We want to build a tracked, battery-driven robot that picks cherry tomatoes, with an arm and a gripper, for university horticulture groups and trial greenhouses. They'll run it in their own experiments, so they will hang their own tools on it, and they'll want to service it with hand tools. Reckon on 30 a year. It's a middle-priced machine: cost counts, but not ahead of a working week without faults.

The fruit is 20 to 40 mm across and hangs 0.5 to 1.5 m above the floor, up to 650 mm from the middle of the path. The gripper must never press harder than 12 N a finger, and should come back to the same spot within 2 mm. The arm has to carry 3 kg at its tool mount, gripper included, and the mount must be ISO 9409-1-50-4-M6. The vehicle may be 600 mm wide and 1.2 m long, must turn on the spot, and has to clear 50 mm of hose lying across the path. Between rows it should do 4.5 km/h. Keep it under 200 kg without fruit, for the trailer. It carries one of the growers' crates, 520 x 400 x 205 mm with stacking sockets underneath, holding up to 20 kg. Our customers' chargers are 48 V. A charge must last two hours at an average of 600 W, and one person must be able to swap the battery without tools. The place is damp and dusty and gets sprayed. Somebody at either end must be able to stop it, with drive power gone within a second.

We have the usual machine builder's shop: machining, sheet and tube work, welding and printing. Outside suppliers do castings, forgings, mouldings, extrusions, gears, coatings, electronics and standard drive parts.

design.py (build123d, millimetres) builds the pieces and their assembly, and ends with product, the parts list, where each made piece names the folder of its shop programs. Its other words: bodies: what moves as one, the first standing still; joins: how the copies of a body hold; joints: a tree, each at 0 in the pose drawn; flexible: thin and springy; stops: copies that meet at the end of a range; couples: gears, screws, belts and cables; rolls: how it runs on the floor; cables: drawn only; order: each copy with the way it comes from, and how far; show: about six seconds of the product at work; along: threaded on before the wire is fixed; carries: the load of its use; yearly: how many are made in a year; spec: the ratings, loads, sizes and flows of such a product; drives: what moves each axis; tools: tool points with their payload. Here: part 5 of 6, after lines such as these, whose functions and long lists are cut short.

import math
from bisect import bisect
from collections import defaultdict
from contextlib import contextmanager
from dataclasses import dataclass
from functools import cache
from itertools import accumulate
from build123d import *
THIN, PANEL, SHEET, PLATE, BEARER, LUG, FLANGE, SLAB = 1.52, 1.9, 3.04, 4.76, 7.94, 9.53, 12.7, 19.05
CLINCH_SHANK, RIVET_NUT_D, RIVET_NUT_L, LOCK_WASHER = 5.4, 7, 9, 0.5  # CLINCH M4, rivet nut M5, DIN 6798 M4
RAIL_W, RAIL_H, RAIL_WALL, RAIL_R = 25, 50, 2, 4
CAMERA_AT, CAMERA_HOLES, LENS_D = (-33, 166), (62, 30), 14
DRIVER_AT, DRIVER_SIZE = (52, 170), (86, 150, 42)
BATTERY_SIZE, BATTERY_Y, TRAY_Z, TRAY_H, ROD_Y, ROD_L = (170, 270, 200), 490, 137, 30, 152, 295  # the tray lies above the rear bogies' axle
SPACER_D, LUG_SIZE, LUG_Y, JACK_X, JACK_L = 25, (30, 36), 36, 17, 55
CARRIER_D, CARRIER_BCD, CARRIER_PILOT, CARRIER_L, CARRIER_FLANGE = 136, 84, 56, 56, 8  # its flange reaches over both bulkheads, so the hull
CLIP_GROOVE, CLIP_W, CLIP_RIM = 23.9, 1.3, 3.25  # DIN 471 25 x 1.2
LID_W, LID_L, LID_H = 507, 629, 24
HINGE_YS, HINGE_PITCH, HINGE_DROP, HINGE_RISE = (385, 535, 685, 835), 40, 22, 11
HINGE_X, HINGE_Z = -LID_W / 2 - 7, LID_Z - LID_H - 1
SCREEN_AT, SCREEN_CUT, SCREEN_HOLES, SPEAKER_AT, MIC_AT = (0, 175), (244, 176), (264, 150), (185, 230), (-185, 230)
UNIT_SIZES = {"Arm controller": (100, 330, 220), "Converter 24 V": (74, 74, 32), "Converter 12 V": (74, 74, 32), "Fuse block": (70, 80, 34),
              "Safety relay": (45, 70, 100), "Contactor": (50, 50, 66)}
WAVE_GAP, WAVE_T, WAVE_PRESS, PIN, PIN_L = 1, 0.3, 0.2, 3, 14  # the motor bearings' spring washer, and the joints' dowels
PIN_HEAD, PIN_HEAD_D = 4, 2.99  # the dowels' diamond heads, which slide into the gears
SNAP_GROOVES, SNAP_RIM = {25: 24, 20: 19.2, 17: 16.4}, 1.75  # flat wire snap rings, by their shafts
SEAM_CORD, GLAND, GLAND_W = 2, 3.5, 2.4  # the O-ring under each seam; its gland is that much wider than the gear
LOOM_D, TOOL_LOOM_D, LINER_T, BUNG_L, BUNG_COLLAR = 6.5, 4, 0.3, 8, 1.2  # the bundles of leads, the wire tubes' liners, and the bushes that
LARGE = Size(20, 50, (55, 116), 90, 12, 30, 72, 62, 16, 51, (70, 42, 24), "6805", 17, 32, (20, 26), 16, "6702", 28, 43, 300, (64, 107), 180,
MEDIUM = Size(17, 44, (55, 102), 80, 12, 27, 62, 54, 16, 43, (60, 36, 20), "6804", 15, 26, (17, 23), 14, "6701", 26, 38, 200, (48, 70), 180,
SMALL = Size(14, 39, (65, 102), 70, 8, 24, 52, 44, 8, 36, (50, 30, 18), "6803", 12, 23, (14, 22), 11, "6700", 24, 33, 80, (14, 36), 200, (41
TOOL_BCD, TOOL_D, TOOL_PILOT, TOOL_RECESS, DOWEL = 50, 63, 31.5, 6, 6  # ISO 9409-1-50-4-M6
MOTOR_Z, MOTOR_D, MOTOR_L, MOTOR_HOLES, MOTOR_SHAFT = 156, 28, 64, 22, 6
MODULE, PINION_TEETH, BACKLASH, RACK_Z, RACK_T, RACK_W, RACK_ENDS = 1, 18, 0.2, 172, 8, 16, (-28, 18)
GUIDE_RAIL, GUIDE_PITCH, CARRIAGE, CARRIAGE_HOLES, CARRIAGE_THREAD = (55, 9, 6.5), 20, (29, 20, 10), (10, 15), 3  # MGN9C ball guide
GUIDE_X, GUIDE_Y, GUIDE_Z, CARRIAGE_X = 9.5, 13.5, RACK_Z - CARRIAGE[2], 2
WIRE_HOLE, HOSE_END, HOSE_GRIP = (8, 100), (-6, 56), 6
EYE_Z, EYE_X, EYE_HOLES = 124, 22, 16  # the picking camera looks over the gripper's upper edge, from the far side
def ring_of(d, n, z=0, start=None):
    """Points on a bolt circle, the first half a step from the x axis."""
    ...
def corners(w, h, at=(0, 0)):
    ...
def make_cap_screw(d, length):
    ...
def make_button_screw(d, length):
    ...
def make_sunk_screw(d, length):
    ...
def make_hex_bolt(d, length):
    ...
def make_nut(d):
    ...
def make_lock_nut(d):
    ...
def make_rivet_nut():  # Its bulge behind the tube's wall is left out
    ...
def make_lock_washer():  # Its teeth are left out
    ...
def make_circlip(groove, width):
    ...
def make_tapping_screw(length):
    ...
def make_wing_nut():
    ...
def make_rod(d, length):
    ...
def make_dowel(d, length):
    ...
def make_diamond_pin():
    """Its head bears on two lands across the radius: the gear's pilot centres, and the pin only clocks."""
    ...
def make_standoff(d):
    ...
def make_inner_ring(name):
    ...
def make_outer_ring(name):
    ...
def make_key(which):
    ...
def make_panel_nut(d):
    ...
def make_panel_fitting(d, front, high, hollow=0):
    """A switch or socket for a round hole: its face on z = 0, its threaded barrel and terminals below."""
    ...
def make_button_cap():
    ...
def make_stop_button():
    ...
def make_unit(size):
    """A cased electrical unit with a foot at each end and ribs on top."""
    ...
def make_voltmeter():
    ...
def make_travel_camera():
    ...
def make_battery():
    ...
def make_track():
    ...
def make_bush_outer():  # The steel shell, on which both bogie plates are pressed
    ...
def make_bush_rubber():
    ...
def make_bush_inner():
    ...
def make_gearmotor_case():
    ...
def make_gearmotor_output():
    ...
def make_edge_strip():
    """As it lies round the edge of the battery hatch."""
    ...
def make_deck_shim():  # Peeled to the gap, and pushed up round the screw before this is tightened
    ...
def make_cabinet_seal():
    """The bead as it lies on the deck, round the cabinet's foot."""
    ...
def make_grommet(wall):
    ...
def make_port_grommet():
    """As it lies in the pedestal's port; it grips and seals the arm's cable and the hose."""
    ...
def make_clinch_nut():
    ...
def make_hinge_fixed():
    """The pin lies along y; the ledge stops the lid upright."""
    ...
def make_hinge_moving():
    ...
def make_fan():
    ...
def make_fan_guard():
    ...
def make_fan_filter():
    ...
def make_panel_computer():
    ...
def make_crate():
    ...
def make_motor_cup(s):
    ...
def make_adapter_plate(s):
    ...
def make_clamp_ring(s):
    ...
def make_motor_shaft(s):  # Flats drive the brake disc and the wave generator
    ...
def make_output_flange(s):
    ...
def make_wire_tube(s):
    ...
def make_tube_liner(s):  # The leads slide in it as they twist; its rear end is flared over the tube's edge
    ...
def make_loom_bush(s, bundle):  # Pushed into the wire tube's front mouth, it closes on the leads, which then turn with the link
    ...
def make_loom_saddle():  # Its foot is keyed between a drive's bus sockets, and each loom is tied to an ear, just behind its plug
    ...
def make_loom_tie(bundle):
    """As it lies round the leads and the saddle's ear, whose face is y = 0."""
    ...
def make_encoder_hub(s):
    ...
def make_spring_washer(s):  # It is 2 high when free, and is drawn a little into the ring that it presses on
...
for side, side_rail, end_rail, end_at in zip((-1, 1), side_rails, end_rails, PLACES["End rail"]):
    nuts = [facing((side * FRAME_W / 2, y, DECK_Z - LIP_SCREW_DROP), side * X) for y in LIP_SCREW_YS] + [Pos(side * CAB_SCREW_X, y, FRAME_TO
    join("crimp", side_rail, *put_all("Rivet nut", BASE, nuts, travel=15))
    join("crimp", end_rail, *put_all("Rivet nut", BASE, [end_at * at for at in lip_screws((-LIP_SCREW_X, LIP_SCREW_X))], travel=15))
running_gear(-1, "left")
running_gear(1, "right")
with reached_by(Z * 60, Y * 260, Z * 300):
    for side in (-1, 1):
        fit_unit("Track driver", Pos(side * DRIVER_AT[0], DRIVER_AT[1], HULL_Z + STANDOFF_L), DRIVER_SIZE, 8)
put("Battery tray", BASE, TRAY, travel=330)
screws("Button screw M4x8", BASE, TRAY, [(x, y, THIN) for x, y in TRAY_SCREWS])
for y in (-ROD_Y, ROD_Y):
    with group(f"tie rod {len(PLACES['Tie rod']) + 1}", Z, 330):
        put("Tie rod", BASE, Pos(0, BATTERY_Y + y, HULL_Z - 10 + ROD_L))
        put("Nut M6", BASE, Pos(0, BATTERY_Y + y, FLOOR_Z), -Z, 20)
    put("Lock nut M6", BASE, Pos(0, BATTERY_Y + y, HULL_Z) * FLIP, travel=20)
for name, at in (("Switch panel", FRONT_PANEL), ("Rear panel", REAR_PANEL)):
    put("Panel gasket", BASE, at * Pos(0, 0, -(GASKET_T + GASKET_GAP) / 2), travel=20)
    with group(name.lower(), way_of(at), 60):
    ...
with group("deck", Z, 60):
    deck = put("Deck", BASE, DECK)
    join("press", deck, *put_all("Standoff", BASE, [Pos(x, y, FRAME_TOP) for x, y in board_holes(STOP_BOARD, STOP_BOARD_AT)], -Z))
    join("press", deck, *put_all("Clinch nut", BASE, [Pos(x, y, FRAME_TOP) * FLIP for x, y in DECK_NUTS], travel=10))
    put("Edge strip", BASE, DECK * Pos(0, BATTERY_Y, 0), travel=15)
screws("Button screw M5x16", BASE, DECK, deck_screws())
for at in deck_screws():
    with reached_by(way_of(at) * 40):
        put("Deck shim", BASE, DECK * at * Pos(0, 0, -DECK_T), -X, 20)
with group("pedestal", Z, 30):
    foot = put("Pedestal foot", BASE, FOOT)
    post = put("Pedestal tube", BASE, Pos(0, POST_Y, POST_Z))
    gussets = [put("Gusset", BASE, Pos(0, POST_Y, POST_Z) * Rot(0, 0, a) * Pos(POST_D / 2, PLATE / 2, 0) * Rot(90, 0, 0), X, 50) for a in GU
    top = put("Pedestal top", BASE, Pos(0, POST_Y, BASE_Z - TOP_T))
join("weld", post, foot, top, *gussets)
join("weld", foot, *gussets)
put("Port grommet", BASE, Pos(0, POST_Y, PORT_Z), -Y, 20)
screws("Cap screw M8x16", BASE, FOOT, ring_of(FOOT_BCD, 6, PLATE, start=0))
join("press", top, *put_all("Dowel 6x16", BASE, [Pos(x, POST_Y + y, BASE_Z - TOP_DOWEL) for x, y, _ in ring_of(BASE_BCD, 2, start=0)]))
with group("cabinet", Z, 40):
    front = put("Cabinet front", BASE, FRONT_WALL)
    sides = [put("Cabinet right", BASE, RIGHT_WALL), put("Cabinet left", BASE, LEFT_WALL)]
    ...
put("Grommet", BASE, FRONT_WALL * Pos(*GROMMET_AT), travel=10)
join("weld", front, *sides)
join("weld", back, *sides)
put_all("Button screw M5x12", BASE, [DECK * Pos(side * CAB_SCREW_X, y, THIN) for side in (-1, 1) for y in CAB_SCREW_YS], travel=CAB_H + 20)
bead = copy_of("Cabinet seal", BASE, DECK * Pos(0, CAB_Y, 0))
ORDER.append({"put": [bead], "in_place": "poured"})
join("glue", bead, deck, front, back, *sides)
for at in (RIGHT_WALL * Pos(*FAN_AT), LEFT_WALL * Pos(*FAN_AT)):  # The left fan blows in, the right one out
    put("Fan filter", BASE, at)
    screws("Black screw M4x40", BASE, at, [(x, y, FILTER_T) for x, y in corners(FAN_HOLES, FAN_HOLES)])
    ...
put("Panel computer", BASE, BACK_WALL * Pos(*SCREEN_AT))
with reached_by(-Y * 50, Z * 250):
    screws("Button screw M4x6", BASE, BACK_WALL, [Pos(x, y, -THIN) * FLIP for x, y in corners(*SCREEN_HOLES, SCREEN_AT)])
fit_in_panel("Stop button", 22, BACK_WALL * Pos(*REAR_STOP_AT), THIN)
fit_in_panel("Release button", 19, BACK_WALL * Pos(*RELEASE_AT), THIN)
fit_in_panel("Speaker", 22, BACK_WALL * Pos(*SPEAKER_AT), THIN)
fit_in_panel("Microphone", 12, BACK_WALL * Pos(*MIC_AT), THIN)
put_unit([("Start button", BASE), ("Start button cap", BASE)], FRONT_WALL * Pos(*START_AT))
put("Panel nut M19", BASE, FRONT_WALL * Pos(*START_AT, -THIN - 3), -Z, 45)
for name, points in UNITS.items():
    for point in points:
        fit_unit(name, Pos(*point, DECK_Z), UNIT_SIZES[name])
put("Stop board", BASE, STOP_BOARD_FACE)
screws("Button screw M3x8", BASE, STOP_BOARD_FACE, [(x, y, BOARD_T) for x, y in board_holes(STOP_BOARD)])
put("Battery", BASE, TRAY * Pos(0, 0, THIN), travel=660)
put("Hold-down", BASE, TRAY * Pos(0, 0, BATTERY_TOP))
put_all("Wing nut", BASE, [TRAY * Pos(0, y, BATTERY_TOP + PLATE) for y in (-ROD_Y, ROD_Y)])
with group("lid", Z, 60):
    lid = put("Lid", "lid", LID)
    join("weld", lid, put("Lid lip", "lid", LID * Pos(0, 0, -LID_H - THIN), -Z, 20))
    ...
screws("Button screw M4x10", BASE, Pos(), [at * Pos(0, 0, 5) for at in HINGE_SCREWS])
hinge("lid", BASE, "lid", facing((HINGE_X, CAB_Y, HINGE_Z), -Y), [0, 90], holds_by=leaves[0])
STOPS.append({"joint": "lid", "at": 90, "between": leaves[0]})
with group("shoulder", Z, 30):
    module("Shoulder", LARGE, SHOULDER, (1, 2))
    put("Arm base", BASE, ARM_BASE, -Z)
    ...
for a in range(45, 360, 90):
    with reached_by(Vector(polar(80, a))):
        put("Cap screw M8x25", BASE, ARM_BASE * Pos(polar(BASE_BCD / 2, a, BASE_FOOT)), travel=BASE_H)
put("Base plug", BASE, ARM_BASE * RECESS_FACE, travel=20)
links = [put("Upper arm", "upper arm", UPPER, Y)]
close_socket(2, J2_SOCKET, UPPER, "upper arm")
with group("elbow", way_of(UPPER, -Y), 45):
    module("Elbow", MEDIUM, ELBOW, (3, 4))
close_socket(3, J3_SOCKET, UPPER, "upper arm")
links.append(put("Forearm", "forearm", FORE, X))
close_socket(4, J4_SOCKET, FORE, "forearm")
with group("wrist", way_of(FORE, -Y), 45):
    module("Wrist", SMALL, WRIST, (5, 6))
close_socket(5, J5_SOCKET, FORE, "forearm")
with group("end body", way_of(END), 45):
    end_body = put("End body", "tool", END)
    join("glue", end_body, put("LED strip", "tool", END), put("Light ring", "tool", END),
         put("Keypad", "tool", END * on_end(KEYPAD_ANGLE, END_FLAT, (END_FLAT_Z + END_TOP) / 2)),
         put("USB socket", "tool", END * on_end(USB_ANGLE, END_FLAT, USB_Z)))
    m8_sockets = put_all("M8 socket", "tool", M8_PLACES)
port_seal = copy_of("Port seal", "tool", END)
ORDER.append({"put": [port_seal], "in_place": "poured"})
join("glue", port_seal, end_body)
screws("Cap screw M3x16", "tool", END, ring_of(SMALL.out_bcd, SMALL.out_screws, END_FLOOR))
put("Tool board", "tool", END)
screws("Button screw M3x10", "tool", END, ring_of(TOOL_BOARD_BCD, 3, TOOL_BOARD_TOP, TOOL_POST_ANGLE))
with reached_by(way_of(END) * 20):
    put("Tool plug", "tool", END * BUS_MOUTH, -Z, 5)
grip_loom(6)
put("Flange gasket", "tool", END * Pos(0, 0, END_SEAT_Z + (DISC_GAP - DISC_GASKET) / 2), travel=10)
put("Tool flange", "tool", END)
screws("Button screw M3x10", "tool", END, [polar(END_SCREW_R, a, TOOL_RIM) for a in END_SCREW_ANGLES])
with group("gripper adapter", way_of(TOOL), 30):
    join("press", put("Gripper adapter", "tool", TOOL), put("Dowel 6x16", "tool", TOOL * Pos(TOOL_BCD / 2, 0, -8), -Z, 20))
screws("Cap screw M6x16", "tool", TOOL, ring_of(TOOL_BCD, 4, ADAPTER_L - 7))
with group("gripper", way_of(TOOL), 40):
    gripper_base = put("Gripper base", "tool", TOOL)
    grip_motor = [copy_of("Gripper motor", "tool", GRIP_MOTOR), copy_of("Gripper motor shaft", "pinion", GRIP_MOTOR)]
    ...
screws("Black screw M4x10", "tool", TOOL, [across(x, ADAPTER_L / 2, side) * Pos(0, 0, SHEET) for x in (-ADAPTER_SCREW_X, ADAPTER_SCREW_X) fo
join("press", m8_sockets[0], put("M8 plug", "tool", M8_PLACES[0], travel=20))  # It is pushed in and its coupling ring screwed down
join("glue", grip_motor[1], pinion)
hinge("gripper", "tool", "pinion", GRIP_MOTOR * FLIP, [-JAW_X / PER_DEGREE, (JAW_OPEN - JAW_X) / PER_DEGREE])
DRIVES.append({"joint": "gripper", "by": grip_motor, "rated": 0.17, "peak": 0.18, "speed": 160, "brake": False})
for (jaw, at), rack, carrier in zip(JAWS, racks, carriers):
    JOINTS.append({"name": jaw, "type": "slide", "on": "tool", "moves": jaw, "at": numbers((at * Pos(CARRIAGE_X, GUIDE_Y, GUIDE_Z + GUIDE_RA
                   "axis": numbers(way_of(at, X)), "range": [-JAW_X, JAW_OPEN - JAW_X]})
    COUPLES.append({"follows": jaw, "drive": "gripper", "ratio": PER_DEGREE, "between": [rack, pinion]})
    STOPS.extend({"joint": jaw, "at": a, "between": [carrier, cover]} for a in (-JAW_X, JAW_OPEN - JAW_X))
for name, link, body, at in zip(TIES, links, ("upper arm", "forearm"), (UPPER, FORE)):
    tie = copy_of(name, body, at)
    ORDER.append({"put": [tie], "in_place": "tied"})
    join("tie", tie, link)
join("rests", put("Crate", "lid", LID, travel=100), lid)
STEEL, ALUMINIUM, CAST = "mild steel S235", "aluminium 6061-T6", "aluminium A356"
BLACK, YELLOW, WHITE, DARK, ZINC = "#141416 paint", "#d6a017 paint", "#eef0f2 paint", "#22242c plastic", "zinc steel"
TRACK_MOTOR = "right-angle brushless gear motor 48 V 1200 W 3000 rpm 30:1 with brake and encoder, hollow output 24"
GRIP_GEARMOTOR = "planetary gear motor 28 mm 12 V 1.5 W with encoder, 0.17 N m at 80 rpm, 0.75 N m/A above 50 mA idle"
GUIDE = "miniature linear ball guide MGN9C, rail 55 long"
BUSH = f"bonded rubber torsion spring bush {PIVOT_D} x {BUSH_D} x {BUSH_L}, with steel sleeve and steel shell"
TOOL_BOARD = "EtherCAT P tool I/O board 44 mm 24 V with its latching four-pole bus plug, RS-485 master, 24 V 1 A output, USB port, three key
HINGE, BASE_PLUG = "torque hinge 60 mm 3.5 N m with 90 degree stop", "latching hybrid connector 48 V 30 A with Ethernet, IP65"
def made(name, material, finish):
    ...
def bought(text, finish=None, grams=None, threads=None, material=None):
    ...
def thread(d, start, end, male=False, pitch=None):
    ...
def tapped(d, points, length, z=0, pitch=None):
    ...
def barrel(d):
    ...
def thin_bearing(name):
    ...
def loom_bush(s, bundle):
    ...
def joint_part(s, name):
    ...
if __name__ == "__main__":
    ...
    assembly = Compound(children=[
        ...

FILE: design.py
        *[at * make_link_cap(LARGE) for at in PLACES["Link cap 20"]],  # Link cap 20
        *[at * make_cover_gasket(LARGE.disc_r, LARGE.disc_r) for at in PLACES["Link gasket 20"]],  # Link gasket 20
        *[at * make_motor_cup(LARGE) for at in PLACES["Motor cup 20"]],  # Motor cup 20
        *[at * make_adapter_plate(LARGE) for at in PLACES["Adapter plate 20"]],  # Adapter plate 20
        *[at * make_clamp_ring(LARGE) for at in PLACES["Clamp ring 20"]],  # Clamp ring 20
        *[at * make_output_flange(LARGE) for at in PLACES["Output flange 20"]],  # Output flange 20
        *[at * make_motor_shaft(LARGE) for at in PLACES["Motor shaft 20"]],  # Motor shaft 20
        *[at * make_wire_tube(LARGE) for at in PLACES["Wire tube 20"]],  # Wire tube 20
        *[at * make_encoder_hub(LARGE) for at in PLACES["Encoder hub 20"]],  # Encoder hub 20
        *[at * make_seam_band(LARGE) for at in PLACES["Seam band 20"]],  # Seam band 20
        *[at * make_stator(LARGE) for at in PLACES["Stator 20"]],  # Stator 20
        *[at * make_rotor(LARGE) for at in PLACES["Rotor 20"]],  # Rotor 20
        *[at * make_gear_case(LARGE) for at in PLACES["Gear case 20"]],  # Gear case 20
        *[at * make_gear_output(LARGE) for at in PLACES["Gear output 20"]],  # Gear output 20
        *[at * make_wave_generator(LARGE) for at in PLACES["Wave generator 20"]],  # Wave generator 20
        *[at * make_brake_body(LARGE) for at in PLACES["Brake 20"]],  # Brake 20
        *[at * make_brake_disc(LARGE) for at in PLACES["Brake disc 20"]],  # Brake disc 20
        *[at * make_motor_encoder(LARGE) for at in PLACES["Motor encoder 20"]],  # Motor encoder 20
        *[at * make_output_encoder(LARGE) for at in PLACES["Output encoder 20"]],  # Output encoder 20
        *[at * make_joint_drive(LARGE) for at in PLACES["Joint drive 20"]],  # Joint drive 20
        *[at * make_lip_seal(LARGE.shaft_d, LARGE.seal_d) for at in PLACES["Lip seal 20"]],  # Lip seal 20
        *[at * make_lip_seal(*LARGE.tip_seal) for at in PLACES["Tip seal 20"]],  # Tip seal 20
        *[at * make_o_ring(LARGE.out_d + 2, 1.5) for at in PLACES["O-ring 20"]],  # O-ring 20
        *[at * make_o_ring(LARGE.spline_d + 2, 1) for at in PLACES["Flange O-ring 20"]],  # Flange O-ring 20
        *[at * make_spring_washer(LARGE) for at in PLACES["Spring washer 20"]],  # Spring washer 20

        *[at * make_circlip(SNAP_GROOVES[LARGE.shaft_d], SNAP_RIM) for at in PLACES["Snap ring 20"]],  # Snap ring 20
        *[at * make_o_ring(LARGE.gear_d, SEAM_CORD) for at in PLACES["Seam ring 20"]],  # Seam ring 20
        *[at * make_tube_liner(LARGE) for at in PLACES["Tube liner 20"]],  # Tube liner 20
        *[at * make_loom_bush(LARGE, LOOM_D) for at in PLACES["Loom bush 20"]],  # Loom bush 20
        *[at * make_housing(MEDIUM) for at in PLACES["Elbow housing"]],  # Elbow housing
        *[at * make_module_cap(MEDIUM) for at in PLACES["Elbow cap"]],  # Elbow cap
        *[at * make_cover_gasket(*cap_rim(MEDIUM)) for at in PLACES["Elbow gasket"]],  # Elbow gasket
        *[at * make_link_cap(MEDIUM) for at in PLACES["Link cap 17"]],  # Link cap 17
        *[at * make_cover_gasket(MEDIUM.disc_r, MEDIUM.disc_r) for at in PLACES["Link gasket 17"]],  # Link gasket 17
        *[at * make_motor_cup(MEDIUM) for at in PLACES["Motor cup 17"]],  # Motor cup 17
        *[at * make_adapter_plate(MEDIUM) for at in PLACES["Adapter plate 17"]],  # Adapter plate 17
        *[at * make_clamp_ring(MEDIUM) for at in PLACES["Clamp ring 17"]],  # Clamp ring 17
        *[at * make_output_flange(MEDIUM) for at in PLACES["Output flange 17"]],  # Output flange 17
        *[at * make_motor_shaft(MEDIUM) for at in PLACES["Motor shaft 17"]],  # Motor shaft 17
        *[at * make_wire_tube(MEDIUM) for at in PLACES["Wire tube 17"]],  # Wire tube 17
        *[at * make_encoder_hub(MEDIUM) for at in PLACES["Encoder hub 17"]],  # Encoder hub 17
        *[at * make_seam_band(MEDIUM) for at in PLACES["Seam band 17"]],  # Seam band 17
        *[at * make_stator(MEDIUM) for at in PLACES["Stator 17"]],  # Stator 17
        *[at * make_rotor(MEDIUM) for at in PLACES["Rotor 17"]],  # Rotor 17
        *[at * make_gear_case(MEDIUM) for at in PLACES["Gear case 17"]],  # Gear case 17
        *[at * make_gear_output(MEDIUM) for at in PLACES["Gear output 17"]],  # Gear output 17
        *[at * make_wave_generator(MEDIUM) for at in PLACES["Wave generator 17"]],  # Wave generator 17
        *[at * make_brake_body(MEDIUM) for at in PLACES["Brake 17"]],  # Brake 17
        *[at * make_brake_disc(MEDIUM) for at in PLACES["Brake disc 17"]],  # Brake disc 17
        *[at * make_motor_encoder(MEDIUM) for at in PLACES["Motor encoder 17"]],  # Motor encoder 17
        *[at * make_output_encoder(MEDIUM) for at in PLACES["Output encoder 17"]],  # Output encoder 17
        *[at * make_joint_drive(MEDIUM) for at in PLACES["Joint drive 17"]],  # Joint drive 17
        *[at * make_lip_seal(MEDIUM.shaft_d, MEDIUM.seal_d) for at in PLACES["Lip seal 17"]],  # Lip seal 17
        *[at * make_lip_seal(*MEDIUM.tip_seal) for at in PLACES["Tip seal 17"]],  # Tip seal 17
        *[at * make_o_ring(MEDIUM.out_d + 2, 1.5) for at in PLACES["O-ring 17"]],  # O-ring 17
        *[at * make_o_ring(MEDIUM.spline_d + 2, 1) for at in PLACES["Flange O-ring 17"]],  # Flange O-ring 17
        *[at * make_spring_washer(MEDIUM) for at in PLACES["Spring washer 17"]],  # Spring washer 17
        *[at * make_circlip(SNAP_GROOVES[MEDIUM.shaft_d], SNAP_RIM) for at in PLACES["Snap ring 17"]],  # Snap ring 17
        *[at * make_o_ring(MEDIUM.gear_d, SEAM_CORD) for at in PLACES["Seam ring 17"]],  # Seam ring 17
        *[at * make_tube_liner(MEDIUM) for at in PLACES["Tube liner 17"]],  # Tube liner 17
        *[at * make_loom_bush(MEDIUM, LOOM_D) for at in PLACES["Loom bush 17"]],  # Loom bush 17
        *[at * make_housing(SMALL) for at in PLACES["Wrist housing"]],  # Wrist housing
        *[at * make_module_cap(SMALL) for at in PLACES["Wrist cap"]],  # Wrist cap
        *[at * make_cover_gasket(*cap_rim(SMALL)) for at in PLACES["Wrist gasket"]],  # Wrist gasket
        *[at * make_link_cap(SMALL) for at in PLACES["Link cap 14"]],  # Link cap 14
        *[at * make_cover_gasket(SMALL.disc_r, SMALL.disc_r) for at in PLACES["Link gasket 14"]],  # Link gasket 14
        *[at * make_motor_cup(SMALL) for at in PLACES["Motor cup 14"]],  # Motor cup 14
        *[at * make_adapter_plate(SMALL) for at in PLACES["Adapter plate 14"]],  # Adapter plate 14
        *[at * make_clamp_ring(SMALL) for at in PLACES["Clamp ring 14"]],  # Clamp ring 14
        *[at * make_output_flange(SMALL) for at in PLACES["Output flange 14"]],  # Output flange 14
        *[at * make_motor_shaft(SMALL) for at in PLACES["Motor shaft 14"]],  # Motor shaft 14
        *[at * make_wire_tube(SMALL) for at in PLACES["Wire tube 14"]],  # Wire tube 14
        *[at * make_encoder_hub(SMALL) for at in PLACES["Encoder hub 14"]],  # Encoder hub 14
        *[at * make_seam_band(SMALL) for at in PLACES["Seam band 14"]],  # Seam band 14
        *[at * make_stator(SMALL) for at in PLACES["Stator 14"]],  # Stator 14
        *[at * make_rotor(SMALL) for at in PLACES["Rotor 14"]],  # Rotor 14
        *[at * make_gear_case(SMALL) for at in PLACES["Gear case 14"]],  # Gear case 14
        *[at * make_gear_output(SMALL) for at in PLACES["Gear output 14"]],  # Gear output 14
        *[at * make_wave_generator(SMALL) for at in PLACES["Wave generator 14"]],  # Wave generator 14
        *[at * make_brake_body(SMALL) for at in PLACES["Brake 14"]],  # Brake 14
        *[at * make_brake_disc(SMALL) for at in PLACES["Brake disc 14"]],  # Brake disc 14
        *[at * make_motor_encoder(SMALL) for at in PLACES["Motor encoder 14"]],  # Motor encoder 14
        *[at * make_output_encoder(SMALL) for at in PLACES["Output encoder 14"]],  # Output encoder 14
        *[at * make_joint_drive(SMALL) for at in PLACES["Joint drive 14"]],  # Joint drive 14
        *[at * make_lip_seal(SMALL.shaft_d, SMALL.seal_d) for at in PLACES["Lip seal 14"]],  # Lip seal 14
        *[at * make_lip_seal(*SMALL.tip_seal) for at in PLACES["Tip seal 14"]],  # Tip seal 14
        *[at * make_o_ring(SMALL.out_d + 2, 1.5) for at in PLACES["O-ring 14"]],  # O-ring 14
        *[at * make_o_ring(SMALL.spline_d + 2, 1) for at in PLACES["Flange O-ring 14"]],  # Flange O-ring 14
        *[at * make_spring_washer(SMALL) for at in PLACES["Spring washer 14"]],  # Spring washer 14
        *[at * make_circlip(SNAP_GROOVES[SMALL.shaft_d], SNAP_RIM) for at in PLACES["Snap ring 14"]],  # Snap ring 14
        *[at * make_o_ring(SMALL.gear_d, SEAM_CORD) for at in PLACES["Seam ring 14"]],  # Seam ring 14
        *[at * make_tube_liner(SMALL) for at in PLACES["Tube liner 14"]],  # Tube liner 14
        *[at * make_loom_bush(SMALL, LOOM_D) for at in PLACES["Loom bush 14"]],  # Loom bush 14
        *[at * make_end_body() for at in PLACES["End body"]],  # End body
        *[at * make_tool_flange() for at in PLACES["Tool flange"]],  # Tool flange
        *[at * make_flange_gasket() for at in PLACES["Flange gasket"]],  # Flange gasket
        *[at * make_loom_saddle() for at in PLACES["Loom saddle"]],  # Loom saddle
        *[at * make_light_ring() for at in PLACES["Light ring"]],  # Light ring
        *[at * make_gripper_adapter() for at in PLACES["Gripper adapter"]],  # Gripper adapter
        *[at * make_gripper_plate() for at in PLACES["Gripper plate"]],  # Gripper plate
        *[at * make_rack_cover() for at in PLACES["Rack cover"]],  # Rack cover
        *[at * make_gripper_base() for at in PLACES["Gripper base"]],  # Gripper base
        *[at * make_finger_carrier() for at in PLACES["Finger carrier"]],  # Finger carrier
        *[at * make_camera_bracket() for at in PLACES["Camera bracket"]],  # Camera bracket
        *[at * make_pinion() for at in PLACES["Pinion"]],  # Pinion
        *[at * make_rack() for at in PLACES["Rack"]],  # Rack
        *[at * make_finger() for at in PLACES["Finger"]],  # Finger
        *[at * make_track() for at in PLACES["Track"]],  # Track
        *[at * make_gearmotor_case() for at in PLACES["Track gearmotor"]],  # Track gearmotor
        *[at * make_gearmotor_output() for at in PLACES["Track gearmotor output"]],  # Track gearmotor output
        *[at * make_bush_inner() for at in PLACES["Torsion bush inner"]],  # Torsion bush inner
        *[at * make_bush_rubber() for at in PLACES["Torsion bush rubber"]],  # Torsion bush rubber
        *[at * make_bush_outer() for at in PLACES["Torsion bush outer"]],  # Torsion bush outer
        *[at * make_key("gearbox") for at in PLACES["Key 8x7x50"]],  # Key 8x7x50
        *[at * make_key("sprocket") for at in PLACES["Key 8x7x36"]],  # Key 8x7x36
        *[at * make_circlip(CLIP_GROOVE, CLIP_RIM) for at in PLACES["Circlip"]],  # Circlip
        *[at * make_unit(DRIVER_SIZE) for at in PLACES["Track driver"]],  # Track driver
        *[at * make_battery() for at in PLACES["Battery"]],  # Battery
        *[at * make_unit(UNIT_SIZES["Arm controller"]) for at in PLACES["Arm controller"]],  # Arm controller
        *[at * make_unit(UNIT_SIZES["Converter 24 V"]) for at in PLACES["Converter 24 V"]],  # Converter 24 V
        *[at * make_unit(UNIT_SIZES["Converter 12 V"]) for at in PLACES["Converter 12 V"]],  # Converter 12 V
        *[at * make_unit(UNIT_SIZES["Fuse block"]) for at in PLACES["Fuse block"]],  # Fuse block
        *[at * make_unit(UNIT_SIZES["Drive fuse block"]) for at in PLACES["Drive fuse block"]],  # Drive fuse block
        *[at * make_unit(UNIT_SIZES["Contactor"]) for at in PLACES["Contactor"]],  # Contactor
        *[at * make_unit(UNIT_SIZES["Safety relay"]) for at in PLACES["Safety relay"]],  # Safety relay
        *[at * make_panel_computer() for at in PLACES["Panel computer"]],  # Panel computer
        *[at * make_fan() for at in PLACES["Fan"]],  # Fan
        *[at * make_fan_guard() for at in PLACES["Fan guard"]],  # Fan guard
        *[at * make_fan_filter() for at in PLACES["Fan filter"]],  # Fan filter
        *[at * make_voltmeter() for at in PLACES["Voltmeter"]],  # Voltmeter
        *[at * make_travel_camera() for at in PLACES["Travel camera"]],  # Travel camera
        *[at * make_picking_camera() for at in PLACES["Picking camera"]],  # Picking camera
        *[at * make_stop_button() for at in PLACES["Stop button"]],  # Stop button
        *[at * make_panel_fitting(16, 19, 9, 12) for at in PLACES["Data socket"]],  # Data socket
        *[at * make_panel_fitting(12, 15, 4, 6) for at in PLACES["Charging socket"]],  # Charging socket
        *[at * make_panel_fitting(12, 14, 3) for at in PLACES["Power switch"]],  # Power switch
        *[at * make_panel_fitting(12, 17, HOSE_GRIP) for at in PLACES["Hose connector"]],  # Hose connector
        *[at * make_panel_fitting(12, 15, 10, 5) for at in PLACES["Lead gland"]],  # Lead gland
        *[at * make_panel_fitting(22, 40, 10, 30) for at in PLACES["Speaker"]],  # Speaker
        *[at * make_panel_fitting(12, 15, 4, 8) for at in PLACES["Microphone"]],  # Microphone
        *[at * make_panel_fitting(19, 21, 2, 13.1) for at in PLACES["Start button"]],  # Start button
        *[at * make_button_cap() for at in PLACES["Start button cap"]],  # Start button cap
        *[at * make_panel_fitting(19, 26, 8, 15) for at in PLACES["Release button"]],  # Release button
        *[at * make_panel_nut(12) for at in PLACES["Panel nut M12"]],  # Panel nut M12
        *[at * make_panel_nut(16) for at in PLACES["Panel nut M16"]],  # Panel nut M16
        *[at * make_panel_nut(19) for at in PLACES["Panel nut M19"]],  # Panel nut M19
        *[at * make_panel_nut(22) for at in PLACES["Panel nut M22"]],  # Panel nut M22
        *[at * make_hinge_fixed() for at in PLACES["Hinge fixed leaf"]],  # Hinge fixed leaf
        *[at * make_hinge_moving() for at in PLACES["Hinge moving leaf"]],  # Hinge moving leaf
        *[at * make_crate() for at in PLACES["Crate"]],  # Crate
        *[at * make_base_socket() for at in PLACES["Base socket"]],  # Base socket
        *[at * make_base_plug() for at in PLACES["Base plug"]],  # Base plug
        *[at * make_tool_board() for at in PLACES["Tool board"]],  # Tool board
        *[at * make_tool_plug() for at in PLACES["Tool plug"]],  # Tool plug
        *[at * make_port_seal() for at in PLACES["Port seal"]],  # Port seal
        *[at * make_loom_bush(SMALL, TOOL_LOOM_D) for at in PLACES["Tool loom bush"]],  # Tool loom bush
        *[at * make_loom_tie(LOOM_D) for at in PLACES["Loom tie"]],  # Loom tie
        *[at * make_loom_tie(TOOL_LOOM_D) for at in PLACES["Tool loom tie"]],  # Tool loom tie
        *[at * make_led_strip() for at in PLACES["LED strip"]],  # LED strip
        *[at * make_keypad() for at in PLACES["Keypad"]],  # Keypad
        *[at * make_usb_socket() for at in PLACES["USB socket"]],  # USB socket
        *[at * make_m8_socket() for at in PLACES["M8 socket"]],  # M8 socket
        *[at * make_m8_plug() for at in PLACES["M8 plug"]],  # M8 plug
        *[at * make_gripper_motor() for at in PLACES["Gripper motor"]],  # Gripper motor
        *[at * make_gripper_motor_shaft() for at in PLACES["Gripper motor shaft"]],  # Gripper motor shaft
        *[at * make_guide_rail() for at in PLACES["Guide rail"]],  # Guide rail
        *[at * make_guide_carriage() for at in PLACES["Guide carriage"]],  # Guide carriage
        *[at * make_inner_ring("6700") for at in PLACES["Bearing 6700 inner"]],  # Bearing 6700 inner
        *[at * make_outer_ring("6700") for at in PLACES["Bearing 6700 outer"]],  # Bearing 6700 outer
        *[at * make_inner_ring("6701") for at in PLACES["Bearing 6701 inner"]],  # Bearing 6701 inner
        *[at * make_outer_ring("6701") for at in PLACES["Bearing 6701 outer"]],  # Bearing 6701 outer
        *[at * make_inner_ring("6702") for at in PLACES["Bearing 6702 inner"]],  # Bearing 6702 inner
        *[at * make_outer_ring("6702") for at in PLACES["Bearing 6702 outer"]],  # Bearing 6702 outer
        *[at * make_inner_ring("6803") for at in PLACES["Bearing 6803 inner"]],  # Bearing 6803 inner
        *[at * make_outer_ring("6803") for at in PLACES["Bearing 6803 outer"]],  # Bearing 6803 outer
        *[at * make_inner_ring("6804") for at in PLACES["Bearing 6804 inner"]],  # Bearing 6804 inner
        *[at * make_outer_ring("6804") for at in PLACES["Bearing 6804 outer"]],  # Bearing 6804 outer
        *[at * make_inner_ring("6805") for at in PLACES["Bearing 6805 inner"]],  # Bearing 6805 inner
        *[at * make_outer_ring("6805") for at in PLACES["Bearing 6805 outer"]],  # Bearing 6805 outer
        *[at * make_inner_ring("6004") for at in PLACES["Bearing 6004 inner"]],  # Bearing 6004 inner
        *[at * make_outer_ring("6004") for at in PLACES["Bearing 6004 outer"]],  # Bearing 6004 outer
        *[at * make_inner_ring("6001") for at in PLACES["Bearing 6001 inner"]],  # Bearing 6001 inner
        *[at * make_outer_ring("6001") for at in PLACES["Bearing 6001 outer"]],  # Bearing 6001 outer
        *[at * make_inner_ring("6005") for at in PLACES["Bearing 6005 inner"]],  # Bearing 6005 inner
        *[at * make_outer_ring("6005") for at in PLACES["Bearing 6005 outer"]],  # Bearing 6005 outer
        *[at * make_button_screw(3, 8) for at in PLACES["Black screw M3x8"]],  # Black screw M3x8
        *[at * make_button_screw(3, 30) for at in PLACES["Black screw M3x30"]],  # Black screw M3x30
        *[at * make_button_screw(4, 10) for at in PLACES["Black screw M4x10"]],  # Black screw M4x10
        *[at * make_button_screw(4, 40) for at in PLACES["Black screw M4x40"]],  # Black screw M4x40
        *[at * make_button_screw(3, 8) for at in PLACES["Button screw M3x8"]],  # Button screw M3x8
        *[at * make_button_screw(3, 10) for at in PLACES["Button screw M3x10"]],  # Button screw M3x10
        *[at * make_button_screw(3, 8) for at in PLACES["Sealing screw M3x8"]],  # Sealing screw M3x8
        *[at * make_sunk_screw(3, 8) for at in PLACES["Countersunk screw M3x8"]],  # Countersunk screw M3x8
        *[at * make_button_screw(4, 6) for at in PLACES["Button screw M4x6"]],  # Button screw M4x6
        *[at * make_button_screw(4, 8) for at in PLACES["Button screw M4x8"]],  # Button screw M4x8
        *[at * make_button_screw(4, 10) for at in PLACES["Button screw M4x10"]],  # Button screw M4x10
        *[at * make_button_screw(5, 12) for at in PLACES["Button screw M5x12"]],  # Button screw M5x12
        *[at * make_button_screw(5, 16) for at in PLACES["Button screw M5x16"]],  # Button screw M5x16
        *[at * make_button_screw(6, 12) for at in PLACES["Button screw M6x12"]],  # Button screw M6x12
        *[at * make_button_screw(8, 20) for at in PLACES["Button screw M8x20"]],  # Button screw M8x20
        *[at * make_cap_screw(3, 16) for at in PLACES["Cap screw M3x16"]],  # Cap screw M3x16
        *[at * make_cap_screw(3, 20) for at in PLACES["Cap screw M3x20"]],  # Cap screw M3x20
        *[at * make_cap_screw(3, 25) for at in PLACES["Cap screw M3x25"]],  # Cap screw M3x25
        *[at * make_cap_screw(3, 30) for at in PLACES["Cap screw M3x30"]],  # Cap screw M3x30
        *[at * make_cap_screw(4, 16) for at in PLACES["Cap screw M4x16"]],  # Cap screw M4x16
        *[at * make_cap_screw(6, 16) for at in PLACES["Cap screw M6x16"]],  # Cap screw M6x16
        *[at * make_cap_screw(6, 55) for at in PLACES["Cap screw M6x55"]],  # Cap screw M6x55
        *[at * make_cap_screw(8, 16) for at in PLACES["Cap screw M8x16"]],  # Cap screw M8x16
        *[at * make_cap_screw(8, 20) for at in PLACES["Cap screw M8x20"]],  # Cap screw M8x20
        *[at * make_cap_screw(8, 25) for at in PLACES["Cap screw M8x25"]],  # Cap screw M8x25
        *[at * make_cap_screw(6, 30) for at in PLACES["Black cap screw M6x30"]],  # Black cap screw M6x30
        *[at * make_hex_bolt(8, JACK_L) for at in PLACES["Hex bolt M8x55"]],  # Hex bolt M8x55
        *[at * make_hex_bolt(10, 160) for at in PLACES["Hex bolt M10x160"]],  # Hex bolt M10x160
        *[at * make_tapping_screw(9.5) for at in PLACES["Tapping screw 2.9x9.5"]],  # Tapping screw 2.9x9.5
        *[at * make_nut(6) for at in PLACES["Nut M6"]],  # Nut M6
        *[at * make_nut(8) for at in PLACES["Nut M8"]],  # Nut M8
        *[at * make_lock_nut(3) for at in PLACES["Lock nut M3"]],  # Lock nut M3
        *[at * make_lock_nut(4) for at in PLACES["Lock nut M4"]],  # Lock nut M4
        *[at * make_lock_nut(6) for at in PLACES["Lock nut M6"]],  # Lock nut M6
        *[at * make_rivet_nut() for at in PLACES["Rivet nut"]],  # Rivet nut
        *[at * make_lock_washer() for at in PLACES["Lock washer"]],  # Lock washer
        *[at * make_edge_strip() for at in PLACES["Edge strip"]],  # Edge strip
        *[at * make_cabinet_seal() for at in PLACES["Cabinet seal"]],  # Cabinet seal
        *[at * make_deck_shim() for at in PLACES["Deck shim"]],  # Deck shim
        *[at * make_wing_nut() for at in PLACES["Wing nut"]],  # Wing nut
        *[at * make_rod(6, ROD_L) for at in PLACES["Tie rod"]],  # Tie rod
        *[at * make_dowel(DOWEL, 16) for at in PLACES["Dowel 6x16"]],  # Dowel 6x16
        *[at * make_diamond_pin() for at in PLACES["Diamond pin 3x14"]],  # Diamond pin 3x14
        *[at * make_grommet(THIN) for at in PLACES["Grommet"]],  # Grommet
        *[at * make_grommet(SHEET) for at in PLACES["Plate grommet"]],  # Plate grommet
        *[at * make_port_grommet() for at in PLACES["Port grommet"]],  # Port grommet
        *[at * make_hose_tie("Upper arm tie") for at in PLACES["Upper arm tie"]],  # Upper arm tie
        *[at * make_hose_tie("Forearm tie") for at in PLACES["Forearm tie"]],  # Forearm tie
        *[at * make_standoff(3) for at in PLACES["Standoff"]],  # Standoff
        *[at * make_standoff(4) for at in PLACES["Standoff M4"]],  # Standoff M4
        *[at * make_clinch_nut() for at in PLACES["Clinch nut"]],  # Clinch nut
    ])

product = {
    "name": "Tracked cherry tomato picking robot",
    "yearly": 30,
    "pieces": {
        "Hull floor": made("Hull floor", STEEL, BLACK),
        "Hull wall": made("Hull wall", STEEL, BLACK),
        "Front end plate": made("Front end plate", STEEL, BLACK),
        "End plate": made("End plate", STEEL, BLACK),
        "Bulkhead": made("Bulkhead", STEEL, BLACK),
        "Tray bearer": made("Tray bearer", STEEL, BLACK),
        "Side rail": made("Side rail", STEEL, BLACK),
        "End rail": made("End rail", STEEL, BLACK),
        "Cross rail": made("Cross rail", STEEL, BLACK),
        "Bearer": made("Bearer", STEEL, BLACK),
        "Tension lug": made("Tension lug", STEEL, BLACK),
        "Tension block": made("Tension block", STEEL, ZINC),
        "Side plate": made("Side plate", STEEL, BLACK),
        "Slot cover": made("Slot cover", STEEL, BLACK),
        "Switch panel": made("Switch panel", STEEL, BLACK),
        "Rear panel": made("Rear panel", STEEL, BLACK),
        "Panel gasket": made("Panel gasket", "foam", "black rubber"),
        "Battery tray": made("Battery tray", "aluminium 5052-H32", BLACK),
        "Hold-down": made("Hold-down", "aluminium 5052-H32", BLACK),
        "Bogie plate": made("Bogie plate", STEEL, BLACK),
        "Sprocket": made("Sprocket", "structural steel S355", BLACK),
        "Sprocket hub": made("Sprocket hub", "structural steel S355", BLACK),
        "Deck": made("Deck", STEEL, YELLOW),
        "Pedestal foot": made("Pedestal foot", STEEL, YELLOW),
        "Pedestal tube": made("Pedestal tube", STEEL, YELLOW),
        "Pedestal top": made("Pedestal top", STEEL, YELLOW),
        "Gusset": made("Gusset", STEEL, YELLOW),
        "Cabinet front": made("Cabinet front", "steel DC01", YELLOW),
        "Cabinet back": made("Cabinet back", "steel DC01", YELLOW),
        "Cabinet right": made("Cabinet right", "steel DC01", YELLOW),
        "Cabinet left": made("Cabinet left", "steel DC01", YELLOW),
        "Lid": made("Lid", "steel DC01", YELLOW),
        "Lid lip": made("Lid lip", "steel DC01", YELLOW),
        "Fan hood": made("Fan hood", "PA12", DARK),
        "Idler axle": made("Idler axle", "steel C45", ZINC),
        "Bogie axle": made("Bogie axle", "structural steel S355", BLACK),
        "Stay": made("Stay", "steel C45", ZINC),
        "Road axle": made("Road axle", "steel C45", ZINC),
        "Drive shaft": made("Drive shaft", "steel C45", ZINC),
        "End washer": made("End washer", STEEL, ZINC),
        "Thrust washer": made("Thrust washer", STEEL, ZINC),
        "Idler spacer": made("Idler spacer", STEEL, ZINC),
        "Bogie spacer": made("Bogie spacer", STEEL, ZINC),
        "Road wheel": made("Road wheel", ALUMINIUM, "aluminium"),
        "Tyre": made("Tyre", "rubber NR", "black rubber"),
        "Idler": made("Idler", ALUMINIUM, BLACK),
        "Idler hub": made("Idler hub", ALUMINIUM, BLACK),
        "Bearing carrier": made("Bearing carrier", ALUMINIUM, "aluminium"),
        "Retainer post": made("Retainer post", "stainless steel 304", "stainless steel"),
        "Retainer": made("Retainer", "stainless steel 304", "stainless steel"),
        "Crate peg": made("Crate peg", ALUMINIUM, "aluminium"),
        "Stop board": made("Stop board", "FR4", "green plastic"),
        "Gripper board": made("Gripper board", "FR4", "green plastic"),
        "Arm base": made("Arm base", ALUMINIUM, WHITE),
        "Upper arm": made("Upper arm", CAST, WHITE),
        "Forearm": made("Forearm", CAST, WHITE),
        "Hatch cover": made("Hatch cover", "PA12", DARK),
        "Hatch gasket": made("Hatch gasket", "foam", "black rubber"),
        "Shoulder housing": made("Shoulder housing", CAST, WHITE),
        "Shoulder cap": made("Shoulder cap", "PA12", DARK),
        "Shoulder gasket": made("Shoulder gasket", "foam", "black rubber"),
        "Link cap 20": made("Link cap 20", "PA12", DARK),
        "Link gasket 20": made("Link gasket 20", "foam", "black rubber"),
        "Motor cup 20": made("Motor cup 20", ALUMINIUM, "aluminium"),
        "Adapter plate 20": made("Adapter plate 20", ALUMINIUM, "aluminium"),
        "Clamp ring 20": made("Clamp ring 20", ALUMINIUM, "aluminium"),
        "Output flange 20": made("Output flange 20", ALUMINIUM, "aluminium"),
        "Motor shaft 20": made("Motor shaft 20", "alloy steel 42CrMo4", "steel"),
        "Wire tube 20": made("Wire tube 20", "stainless steel 304", "stainless steel"),
        "Encoder hub 20": made("Encoder hub 20", ALUMINIUM, "aluminium"),
        "Seam band 20": made("Seam band 20", ALUMINIUM, "chrome"),
        "Stator 20": joint_part(LARGE, "Stator"),
        "Rotor 20": joint_part(LARGE, "Rotor"),
        "Gear case 20": joint_part(LARGE, "Gear case"),
        "Gear output 20": joint_part(LARGE, "Gear output"),
        "Wave generator 20": joint_part(LARGE, "Wave generator"),
        "Brake 20": joint_part(LARGE, "Brake"),
        "Brake disc 20": joint_part(LARGE, "Brake disc"),
        "Motor encoder 20": joint_part(LARGE, "Motor encoder"),
        "Output encoder 20": joint_part(LARGE, "Output encoder"),
        "Joint drive 20": joint_part(LARGE, "Joint drive"),
        "Lip seal 20": joint_part(LARGE, "Lip seal"),
        "Tip seal 20": joint_part(LARGE, "Tip seal"),
        "O-ring 20": joint_part(LARGE, "O-ring"),
        "Flange O-ring 20": joint_part(LARGE, "Flange O-ring"),
        "Spring washer 20": joint_part(LARGE, "Spring washer"),
        "Snap ring 20": joint_part(LARGE, "Snap ring"),
        "Seam ring 20": joint_part(LARGE, "Seam ring"),
        "Tube liner 20": joint_part(LARGE, "Tube liner"),
        "Loom bush 20": joint_part(LARGE, "Loom bush"),
        "Elbow housing": made("Elbow housing", CAST, WHITE),
        "Elbow cap": made("Elbow cap", "PA12", DARK),
        "Elbow gasket": made("Elbow gasket", "foam", "black rubber"),
        "Link cap 17": made("Link cap 17", "PA12", DARK),

        "Link gasket 17": made("Link gasket 17", "foam", "black rubber"),
        "Motor cup 17": made("Motor cup 17", ALUMINIUM, "aluminium"),
        "Adapter plate 17": made("Adapter plate 17", ALUMINIUM, "aluminium"),
        "Clamp ring 17": made("Clamp ring 17", ALUMINIUM, "aluminium"),
        "Output flange 17": made("Output flange 17", ALUMINIUM, "aluminium"),
        "Motor shaft 17": made("Motor shaft 17", "alloy steel 42CrMo4", "steel"),
        "Wire tube 17": made("Wire tube 17", "stainless steel 304", "stainless steel"),
        "Encoder hub 17": made("Encoder hub 17", ALUMINIUM, "aluminium"),
        "Seam band 17": made("Seam band 17", ALUMINIUM, "chrome"),
        "Stator 17": joint_part(MEDIUM, "Stator"),
        "Rotor 17": joint_part(MEDIUM, "Rotor"),
        "Gear case 17": joint_part(MEDIUM, "Gear case"),
        "Gear output 17": joint_part(MEDIUM, "Gear output"),
        "Wave generator 17": joint_part(MEDIUM, "Wave generator"),
        "Brake 17": joint_part(MEDIUM, "Brake"),
        "Brake disc 17": joint_part(MEDIUM, "Brake disc"),
        "Motor encoder 17": joint_part(MEDIUM, "Motor encoder"),
        "Output encoder 17": joint_part(MEDIUM, "Output encoder"),
        "Joint drive 17": joint_part(MEDIUM, "Joint drive"),
        "Lip seal 17": joint_part(MEDIUM, "Lip seal"),
        "Tip seal 17": joint_part(MEDIUM, "Tip seal"),
        "O-ring 17": joint_part(MEDIUM, "O-ring"),
        "Flange O-ring 17": joint_part(MEDIUM, "Flange O-ring"),
        "Spring washer 17": joint_part(MEDIUM, "Spring washer"),
        "Snap ring 17": joint_part(MEDIUM, "Snap ring"),
        "Seam ring 17": joint_part(MEDIUM, "Seam ring"),
        "Tube liner 17": joint_part(MEDIUM, "Tube liner"),
        "Loom bush 17": joint_part(MEDIUM, "Loom bush"),
        "Wrist housing": made("Wrist housing", CAST, WHITE),
        "Wrist cap": made("Wrist cap", "PA12", DARK),
        "Wrist gasket": made("Wrist gasket", "foam", "black rubber"),
        "Link cap 14": made("Link cap 14", "PA12", DARK),
        "Link gasket 14": made("Link gasket 14", "foam", "black rubber"),
        "Motor cup 14": made("Motor cup 14", ALUMINIUM, "aluminium"),
        "Adapter plate 14": made("Adapter plate 14", ALUMINIUM, "aluminium"),
        "Clamp ring 14": made("Clamp ring 14", ALUMINIUM, "aluminium"),
        "Output flange 14": made("Output flange 14", ALUMINIUM, "aluminium"),
        "Motor shaft 14": made("Motor shaft 14", "alloy steel 42CrMo4", "steel"),
        "Wire tube 14": made("Wire tube 14", "stainless steel 304", "stainless steel"),
        "Encoder hub 14": made("Encoder hub 14", ALUMINIUM, "aluminium"),
        "Seam band 14": made("Seam band 14", ALUMINIUM, "chrome"),
        "Stator 14": joint_part(SMALL, "Stator"),
        "Rotor 14": joint_part(SMALL, "Rotor"),
        "Gear case 14": joint_part(SMALL, "Gear case"),
        "Gear output 14": joint_part(SMALL, "Gear output"),
        "Wave generator 14": joint_part(SMALL, "Wave generator"),
        "Brake 14": joint_part(SMALL, "Brake"),
        "Brake disc 14": joint_part(SMALL, "Brake disc"),
        "Motor encoder 14": joint_part(SMALL, "Motor encoder"),
        "Output encoder 14": joint_part(SMALL, "Output encoder"),
        "Joint drive 14": joint_part(SMALL, "Joint drive"),
        "Lip seal 14": joint_part(SMALL, "Lip seal"),
        "Tip seal 14": joint_part(SMALL, "Tip seal"),
        "O-ring 14": joint_part(SMALL, "O-ring"),
        "Flange O-ring 14": joint_part(SMALL, "Flange O-ring"),
        "Spring washer 14": joint_part(SMALL, "Spring washer"),
        "Snap ring 14": joint_part(SMALL, "Snap ring"),
        "Seam ring 14": joint_part(SMALL, "Seam ring"),
        "Tube liner 14": joint_part(SMALL, "Tube liner"),
        "Loom bush 14": joint_part(SMALL, "Loom bush"),
        "End body": made("End body", ALUMINIUM, "#c9cccd paint"),
        "Tool flange": made("Tool flange", ALUMINIUM, "aluminium"),
        "Flange gasket": made("Flange gasket", "rubber EPDM", "black rubber"),
        "Loom saddle": made("Loom saddle", "PA12", "black plastic"),
        "Light ring": made("Light ring", "resin", "#3cf06e plastic"),
        "Gripper adapter": made("Gripper adapter", ALUMINIUM, BLACK),
        "Gripper plate": made("Gripper plate", "aluminium 5052-H32", BLACK),
        "Rack cover": made("Rack cover", "aluminium 5052-H32", BLACK),
        "Gripper base": made("Gripper base", "PA12", "black plastic"),
        "Finger carrier": made("Finger carrier", "PA12", "black plastic"),
        "Camera bracket": made("Camera bracket", "PA12", "black plastic"),
        "Pinion": made("Pinion", "steel C45", "steel"),
        "Rack": made("Rack", "brass C360", "brass"),
        "Finger": made("Finger", "silicone", "#d5d6d2 rubber"),
        "Track": bought("rubber track belt 130 x 72 x 30 with steel cords", "#26272a rubber", 10000, material="rubber"),
        "Track gearmotor": bought(TRACK_MOTOR, "aluminium", 8300, tapped(8, ring_of(CARRIER_BCD, 4), -16)),
        "Track gearmotor output": bought(TRACK_MOTOR, "steel", 700),
        "Torsion bush inner": bought(BUSH, "steel", 62, material="steel"),
        "Torsion bush rubber": bought(BUSH, "black rubber", 26),
        "Torsion bush outer": bought(BUSH, "steel", 99, material="steel"),
        "Key 8x7x50": bought("parallel key DIN 6885 A 8x7x50", "steel", 21),
        "Key 8x7x36": bought("parallel key DIN 6885 A 8x7x36", "steel", 15),
        "Circlip": {**bought("circlip DIN 471 25 x 1.2", "blackened steel", 2, material="spring steel"), "flexible": True},
        "Track driver": bought("brushless motor driver 48 V, 50 A peak to the motor and 30 A from the supply, with CAN, enable input, brake output and 500 ms watchdog", BLACK, 650),
        "Battery": bought("lithium battery pack 48 V 30 Ah with protection board, thermistor, 125 A fuse and a wake input limited to 10 mA", "#2b4d8f plastic", 10500),
        "Arm controller": bought("six-axis arm controller 48 V 25 A with a separate 48 V 100 W logic input, EtherCAT P master 24 V, stop and brake release inputs", "dark grey plastic", 4500),
        "Converter 24 V": bought("DC converter 48 V to 24 V 5 A", "aluminium", 300),
        "Converter 12 V": bought("DC converter 48 V to 12 V 5 A", "aluminium", 300),
        "Fuse block": bought("fuse block 58 V with negative bus, 100 A main and branches of 10, 5, 5 and 1 A", "dark grey plastic", 220),
        "Drive fuse block": bought("fuse block 58 V 100 A with negative bus, fuses of 32, 32, 25 and 5 A", "dark grey plastic", 180),
        "Contactor": bought("DC contactor 48 V 100 A with mirror contact, coil 24 V 4 W", "dark grey plastic", 350),
        "Safety relay": bought("two-channel safety relay 24 V 3 W with monitored start, feedback loop, two instant and two 0.5 s off-delayed force-guided outputs and a signal contact", "yellow plastic", 300),
        "Panel computer": bought("10-inch industrial panel computer 24 V 30 W", "dark grey paint", 2200, tapped(4, corners(*SCREEN_HOLES), 7)),
        "Fan": bought("fan 92 x 25, 24 V 2 W", "black plastic", 90),
        "Fan guard": bought("wire finger guard 92 mm", "nickel", 20),
        "Fan filter": bought("fan filter grille 92 mm", "black plastic", 25),
        "Voltmeter": bought("panel voltmeter 8 to 100 V, green", "#27e08a plastic", 20, tapped(3, [(-23, 0), (23, 0)], -7)),
        "Travel camera": bought("USB camera 2 megapixel 5 V", "black plastic", 70, tapped(3, corners(*CAMERA_HOLES), -7)),
        "Picking camera": bought("USB camera 2 megapixel 5 V with 4 mm lens", "black plastic", 55, tapped(3, [(0, -EYE_HOLES / 2), (0, EYE_HOLES / 2)], 6)),
        "Stop button": bought("emergency stop button 22 mm, two break contacts 24 V 3 A", "#b3202e plastic", 45, barrel(22)),
        "Data socket": bought("four-pin panel socket GX16", "nickel", 18, barrel(16)),
        "Charging socket": bought("charging socket 12 mm 60 V 10 A", "black plastic", 8, barrel(12)),
        "Power switch": bought("latching power switch 12 mm 60 V 2 A", "stainless steel", 9, barrel(12)),
        "Hose connector": bought("panel connector M12 with cord grip for 12 mm, 12 V 4 A and USB", "black plastic", 9, barrel(12)),
        "Lead gland": bought("cable gland M12", "black plastic", 5, barrel(12)),
        "Speaker": bought("USB panel loudspeaker 22 mm with amplifier, 5 V 2 W", "black plastic", 30, barrel(22)),
        "Microphone": bought("panel microphone 12 mm 5 V", "black plastic", 8, barrel(12)),
        "Start button": bought("lit push button 19 mm 24 V, green ring", "#7df58a plastic", 18, barrel(19)),
        "Start button cap": bought("lit push button 19 mm 24 V, green ring", "#2c4a2c plastic", 2),
        "Release button": bought("hold-to-run push button 19 mm 24 V with guard collar", "yellow plastic", 20, barrel(19)),
        "Panel nut M12": bought("panel nut M12 x 1", "nickel", 2, tapped(12, [(0, 0)], 3, pitch=1)),
        "Panel nut M16": bought("panel nut M16 x 1", "nickel", 3, tapped(16, [(0, 0)], 3, pitch=1)),
        "Panel nut M19": bought("panel nut M19 x 1", "nickel", 4, tapped(19, [(0, 0)], 3, pitch=1)),
        "Panel nut M22": bought("panel nut M22 x 1", "nickel", 5, tapped(22, [(0, 0)], 3, pitch=1)),
        "Hinge fixed leaf": bought(HINGE, "black paint", 70),
        "Hinge moving leaf": bought(HINGE, "black paint", 45, [thread(4, (-LID_W / 2 - HINGE_X, y * HINGE_PITCH / 2, HINGE_RISE), (0, y * HINGE_PITCH / 2, HINGE_RISE)) for y in (-1, 1)]),
        "Crate": bought("slotted harvest crate 520 x 400 x 205", "#ecebea plastic", 1350, material="PP"),
        "Base socket": bought(BASE_PLUG, "aluminium", 45),
        "Base plug": bought(BASE_PLUG, "#9aa0a6 paint", 70),
        "Tool board": bought(TOOL_BOARD, "green plastic", 14),
        "Tool plug": bought(TOOL_BOARD, "white plastic", 0.5),
        "Port seal": bought("neutral-cure silicone sealant", "grey rubber", 0.2, material="silicone"),
        "Tool loom bush": loom_bush(SMALL, TOOL_LOOM_D),
        "Loom tie": bought("cable tie 100 x 2.5", "black plastic", 0.1, material="PA6"),
        "Tool loom tie": bought("cable tie 100 x 2.5", "black plastic", 0.1, material="PA6"),
        "LED strip": bought("flexible LED strip 5 mm, green, 24 V 1 W", "#3cf06e plastic", 4),
        "Keypad": bought("membrane keypad, three keys", "#b9bcbc plastic", 2),
        "USB socket": bought("potted panel USB socket type A, short body 10 deep, IP67", "black plastic", 3),
        "M8 socket": bought("potted panel socket M8, 8 poles, 30 V 2 A, IP67", "nickel", 6, [thread(8, (0, 0, 0), (0, 0, -8), male=True, pitch=1)]),
        "M8 plug": bought("angled plug M8, 8 poles", "black plastic", 8),
        "Gripper motor": bought(GRIP_GEARMOTOR, "#a9abad paint", 150, tapped(3, [(-MOTOR_HOLES / 2, 0), (MOTOR_HOLES / 2, 0)], -6)),
        "Gripper motor shaft": bought(GRIP_GEARMOTOR, "steel", 8),
        "Guide rail": bought(GUIDE, "steel", 21),
        "Guide carriage": bought(GUIDE, "steel", 16, tapped(3, corners(*CARRIAGE_HOLES, (CARRIAGE_X, GUIDE_Y)), -CARRIAGE_THREAD, RACK_Z)),
        "Bearing 6700 inner": thin_bearing("6700"),
        "Bearing 6700 outer": thin_bearing("6700"),
        "Bearing 6701 inner": thin_bearing("6701"),
        "Bearing 6701 outer": thin_bearing("6701"),
        "Bearing 6702 inner": thin_bearing("6702"),
        "Bearing 6702 outer": thin_bearing("6702"),
        "Bearing 6803 inner": bought("BEARING 6803"),
        "Bearing 6803 outer": bought("BEARING 6803"),
        "Bearing 6804 inner": bought("BEARING 6804"),
        "Bearing 6804 outer": bought("BEARING 6804"),
        "Bearing 6805 inner": bought("BEARING 6805"),
        "Bearing 6805 outer": bought("BEARING 6805"),
        # The running gear's bearings, 6004, 6001 and 6005, face the soil: they are bought greased and sealed on both sides, 2RS.
        "Bearing 6004 inner": bought("BEARING 6004"),
        "Bearing 6004 outer": bought("BEARING 6004"),
        "Bearing 6001 inner": bought("BEARING 6001"),
        "Bearing 6001 outer": bought("BEARING 6001"),
        "Bearing 6005 inner": bought("BEARING 6005"),
        "Bearing 6005 outer": bought("BEARING 6005"),
        "Black screw M3x8": bought("ISO7380 M3x8", "blackened steel"),
        "Black screw M3x30": bought("ISO7380 M3x30", "blackened steel"),
        "Black screw M4x10": bought("ISO7380 M4x10", "blackened steel"),
        "Black screw M4x40": bought("ISO7380 M4x40", "blackened steel"),
        "Button screw M3x8": bought("ISO7380 M3x8", ZINC),
        "Button screw M3x10": bought("ISO7380 M3x10", ZINC),
        "Sealing screw M3x8": bought("self-sealing button head screw M3x8 with an O-ring under its head", "stainless steel", 0.6, [thread(3, (0, 0, 0), (0, 0, -8), male=True)], "stainless steel 304"),
        "Countersunk screw M3x8": bought("ISO10642 M3x8"),
        "Button screw M4x6": bought("ISO7380 M4x6", ZINC),
        "Button screw M4x8": bought("ISO7380 M4x8", ZINC),
        "Button screw M4x10": bought("ISO7380 M4x10", ZINC),
        "Button screw M5x12": bought("ISO7380 M5x12", ZINC),
        "Button screw M5x16": bought("ISO7380 M5x16", ZINC),
        "Button screw M6x12": bought("ISO7380 M6x12", ZINC),
        "Button screw M8x20": bought("ISO7380 M8x20", ZINC),
        "Cap screw M3x16": bought("ISO4762 M3x16"),
        "Cap screw M3x20": bought("ISO4762 M3x20"),
        "Cap screw M3x25": bought("ISO4762 M3x25"),
        "Cap screw M3x30": bought("ISO4762 M3x30"),
        "Cap screw M4x16": bought("ISO4762 M4x16"),
        "Cap screw M6x16": bought("ISO4762 M6x16"),
        "Cap screw M6x55": bought("ISO4762 M6x55", ZINC),
        "Cap screw M8x16": bought("ISO4762 M8x16", ZINC),
        "Cap screw M8x20": bought("ISO4762 M8x20", ZINC),
        "Cap screw M8x25": bought("ISO4762 M8x25", ZINC),
        "Black cap screw M6x30": bought("ISO4762 M6x30", "blackened steel"),
        "Hex bolt M8x55": bought("ISO4017 M8x55", ZINC),
        "Hex bolt M10x160": bought("ISO4017 M10x160", ZINC),
        "Tapping screw 2.9x9.5": bought("TAPPING 2.9x9.5"),
        "Nut M6": bought("ISO4032 M6"),
        "Nut M8": bought("ISO4032 M8"),
        "Lock nut M3": bought("ISO10511 M3"),
        "Lock nut M4": bought("ISO10511 M4"),
        "Lock nut M6": bought("ISO7040 M6"),
        "Rivet nut": bought("blind rivet nut M5 with flush head, for a 7 mm hole", ZINC, 1.3, tapped(5, [(0, 0)], RAIL_WALL - RIVET_NUT_L, -RAIL_WALL)),
        "Lock washer": bought("serrated lock washer DIN 6798 A 4.3", "stainless steel", 0.1),
        "Edge strip": bought("rubber grommet strip for a 3 mm edge", "black rubber", 20, material="rubber"),
        "Cabinet seal": bought("polyurethane sealant, 3 mm bead", "#8a6a1c rubber", 20, material="rubber"),
        "Deck shim": bought("slotted laminated shim washer for M5, 16 x 16, peels from 3", "stainless steel", 2),
        "Wing nut": bought("DIN315 M6"),
        "Tie rod": bought(f"ROD M6x{ROD_L}"),
        "Dowel 6x16": bought("ISO2338 6x16"),
        "Diamond pin 3x14": bought(f"hardened diamond locating pin {PIN} x {PIN_L}, press-fit shank, head {PIN_HEAD} long", "steel", 0.7),
        "Grommet": bought("rubber grommet 8 x 1.5", "black rubber", 0.3, material="rubber"),
        "Plate grommet": bought("rubber grommet 8 x 3", "black rubber", 0.3, material="rubber"),
        "Port grommet": bought("split rubber grommet 44 x 4, pierced for two cables", "black rubber", 10, material="rubber"),
        "Upper arm tie": bought("cable tie 300 x 4.8 with hose eye", "black plastic", 2, material="PA6"),
        "Forearm tie": bought("cable tie 300 x 4.8 with hose eye", "black plastic", 2, material="PA6"),
        "Standoff": bought("STANDOFF M3x12"),
        "Standoff M4": bought("STANDOFF M4x12"),
        "Clinch nut": bought("CLINCH M4"),
    },
    # Screws that go into tapped metal get medium threadlocker; "glue" on shafts and in seats is retaining compound.
    # Flange sealant shuts the arm's fixed metal faces: base on pedestal, cup on housing, and adapter plate on cup. The seam rings are greased.
    "bodies": dict(BODIES), "joins": JOINS, "joints": JOINTS, "stops": STOPS, "couples": COUPLES, "drives": DRIVES, "order": ORDER,
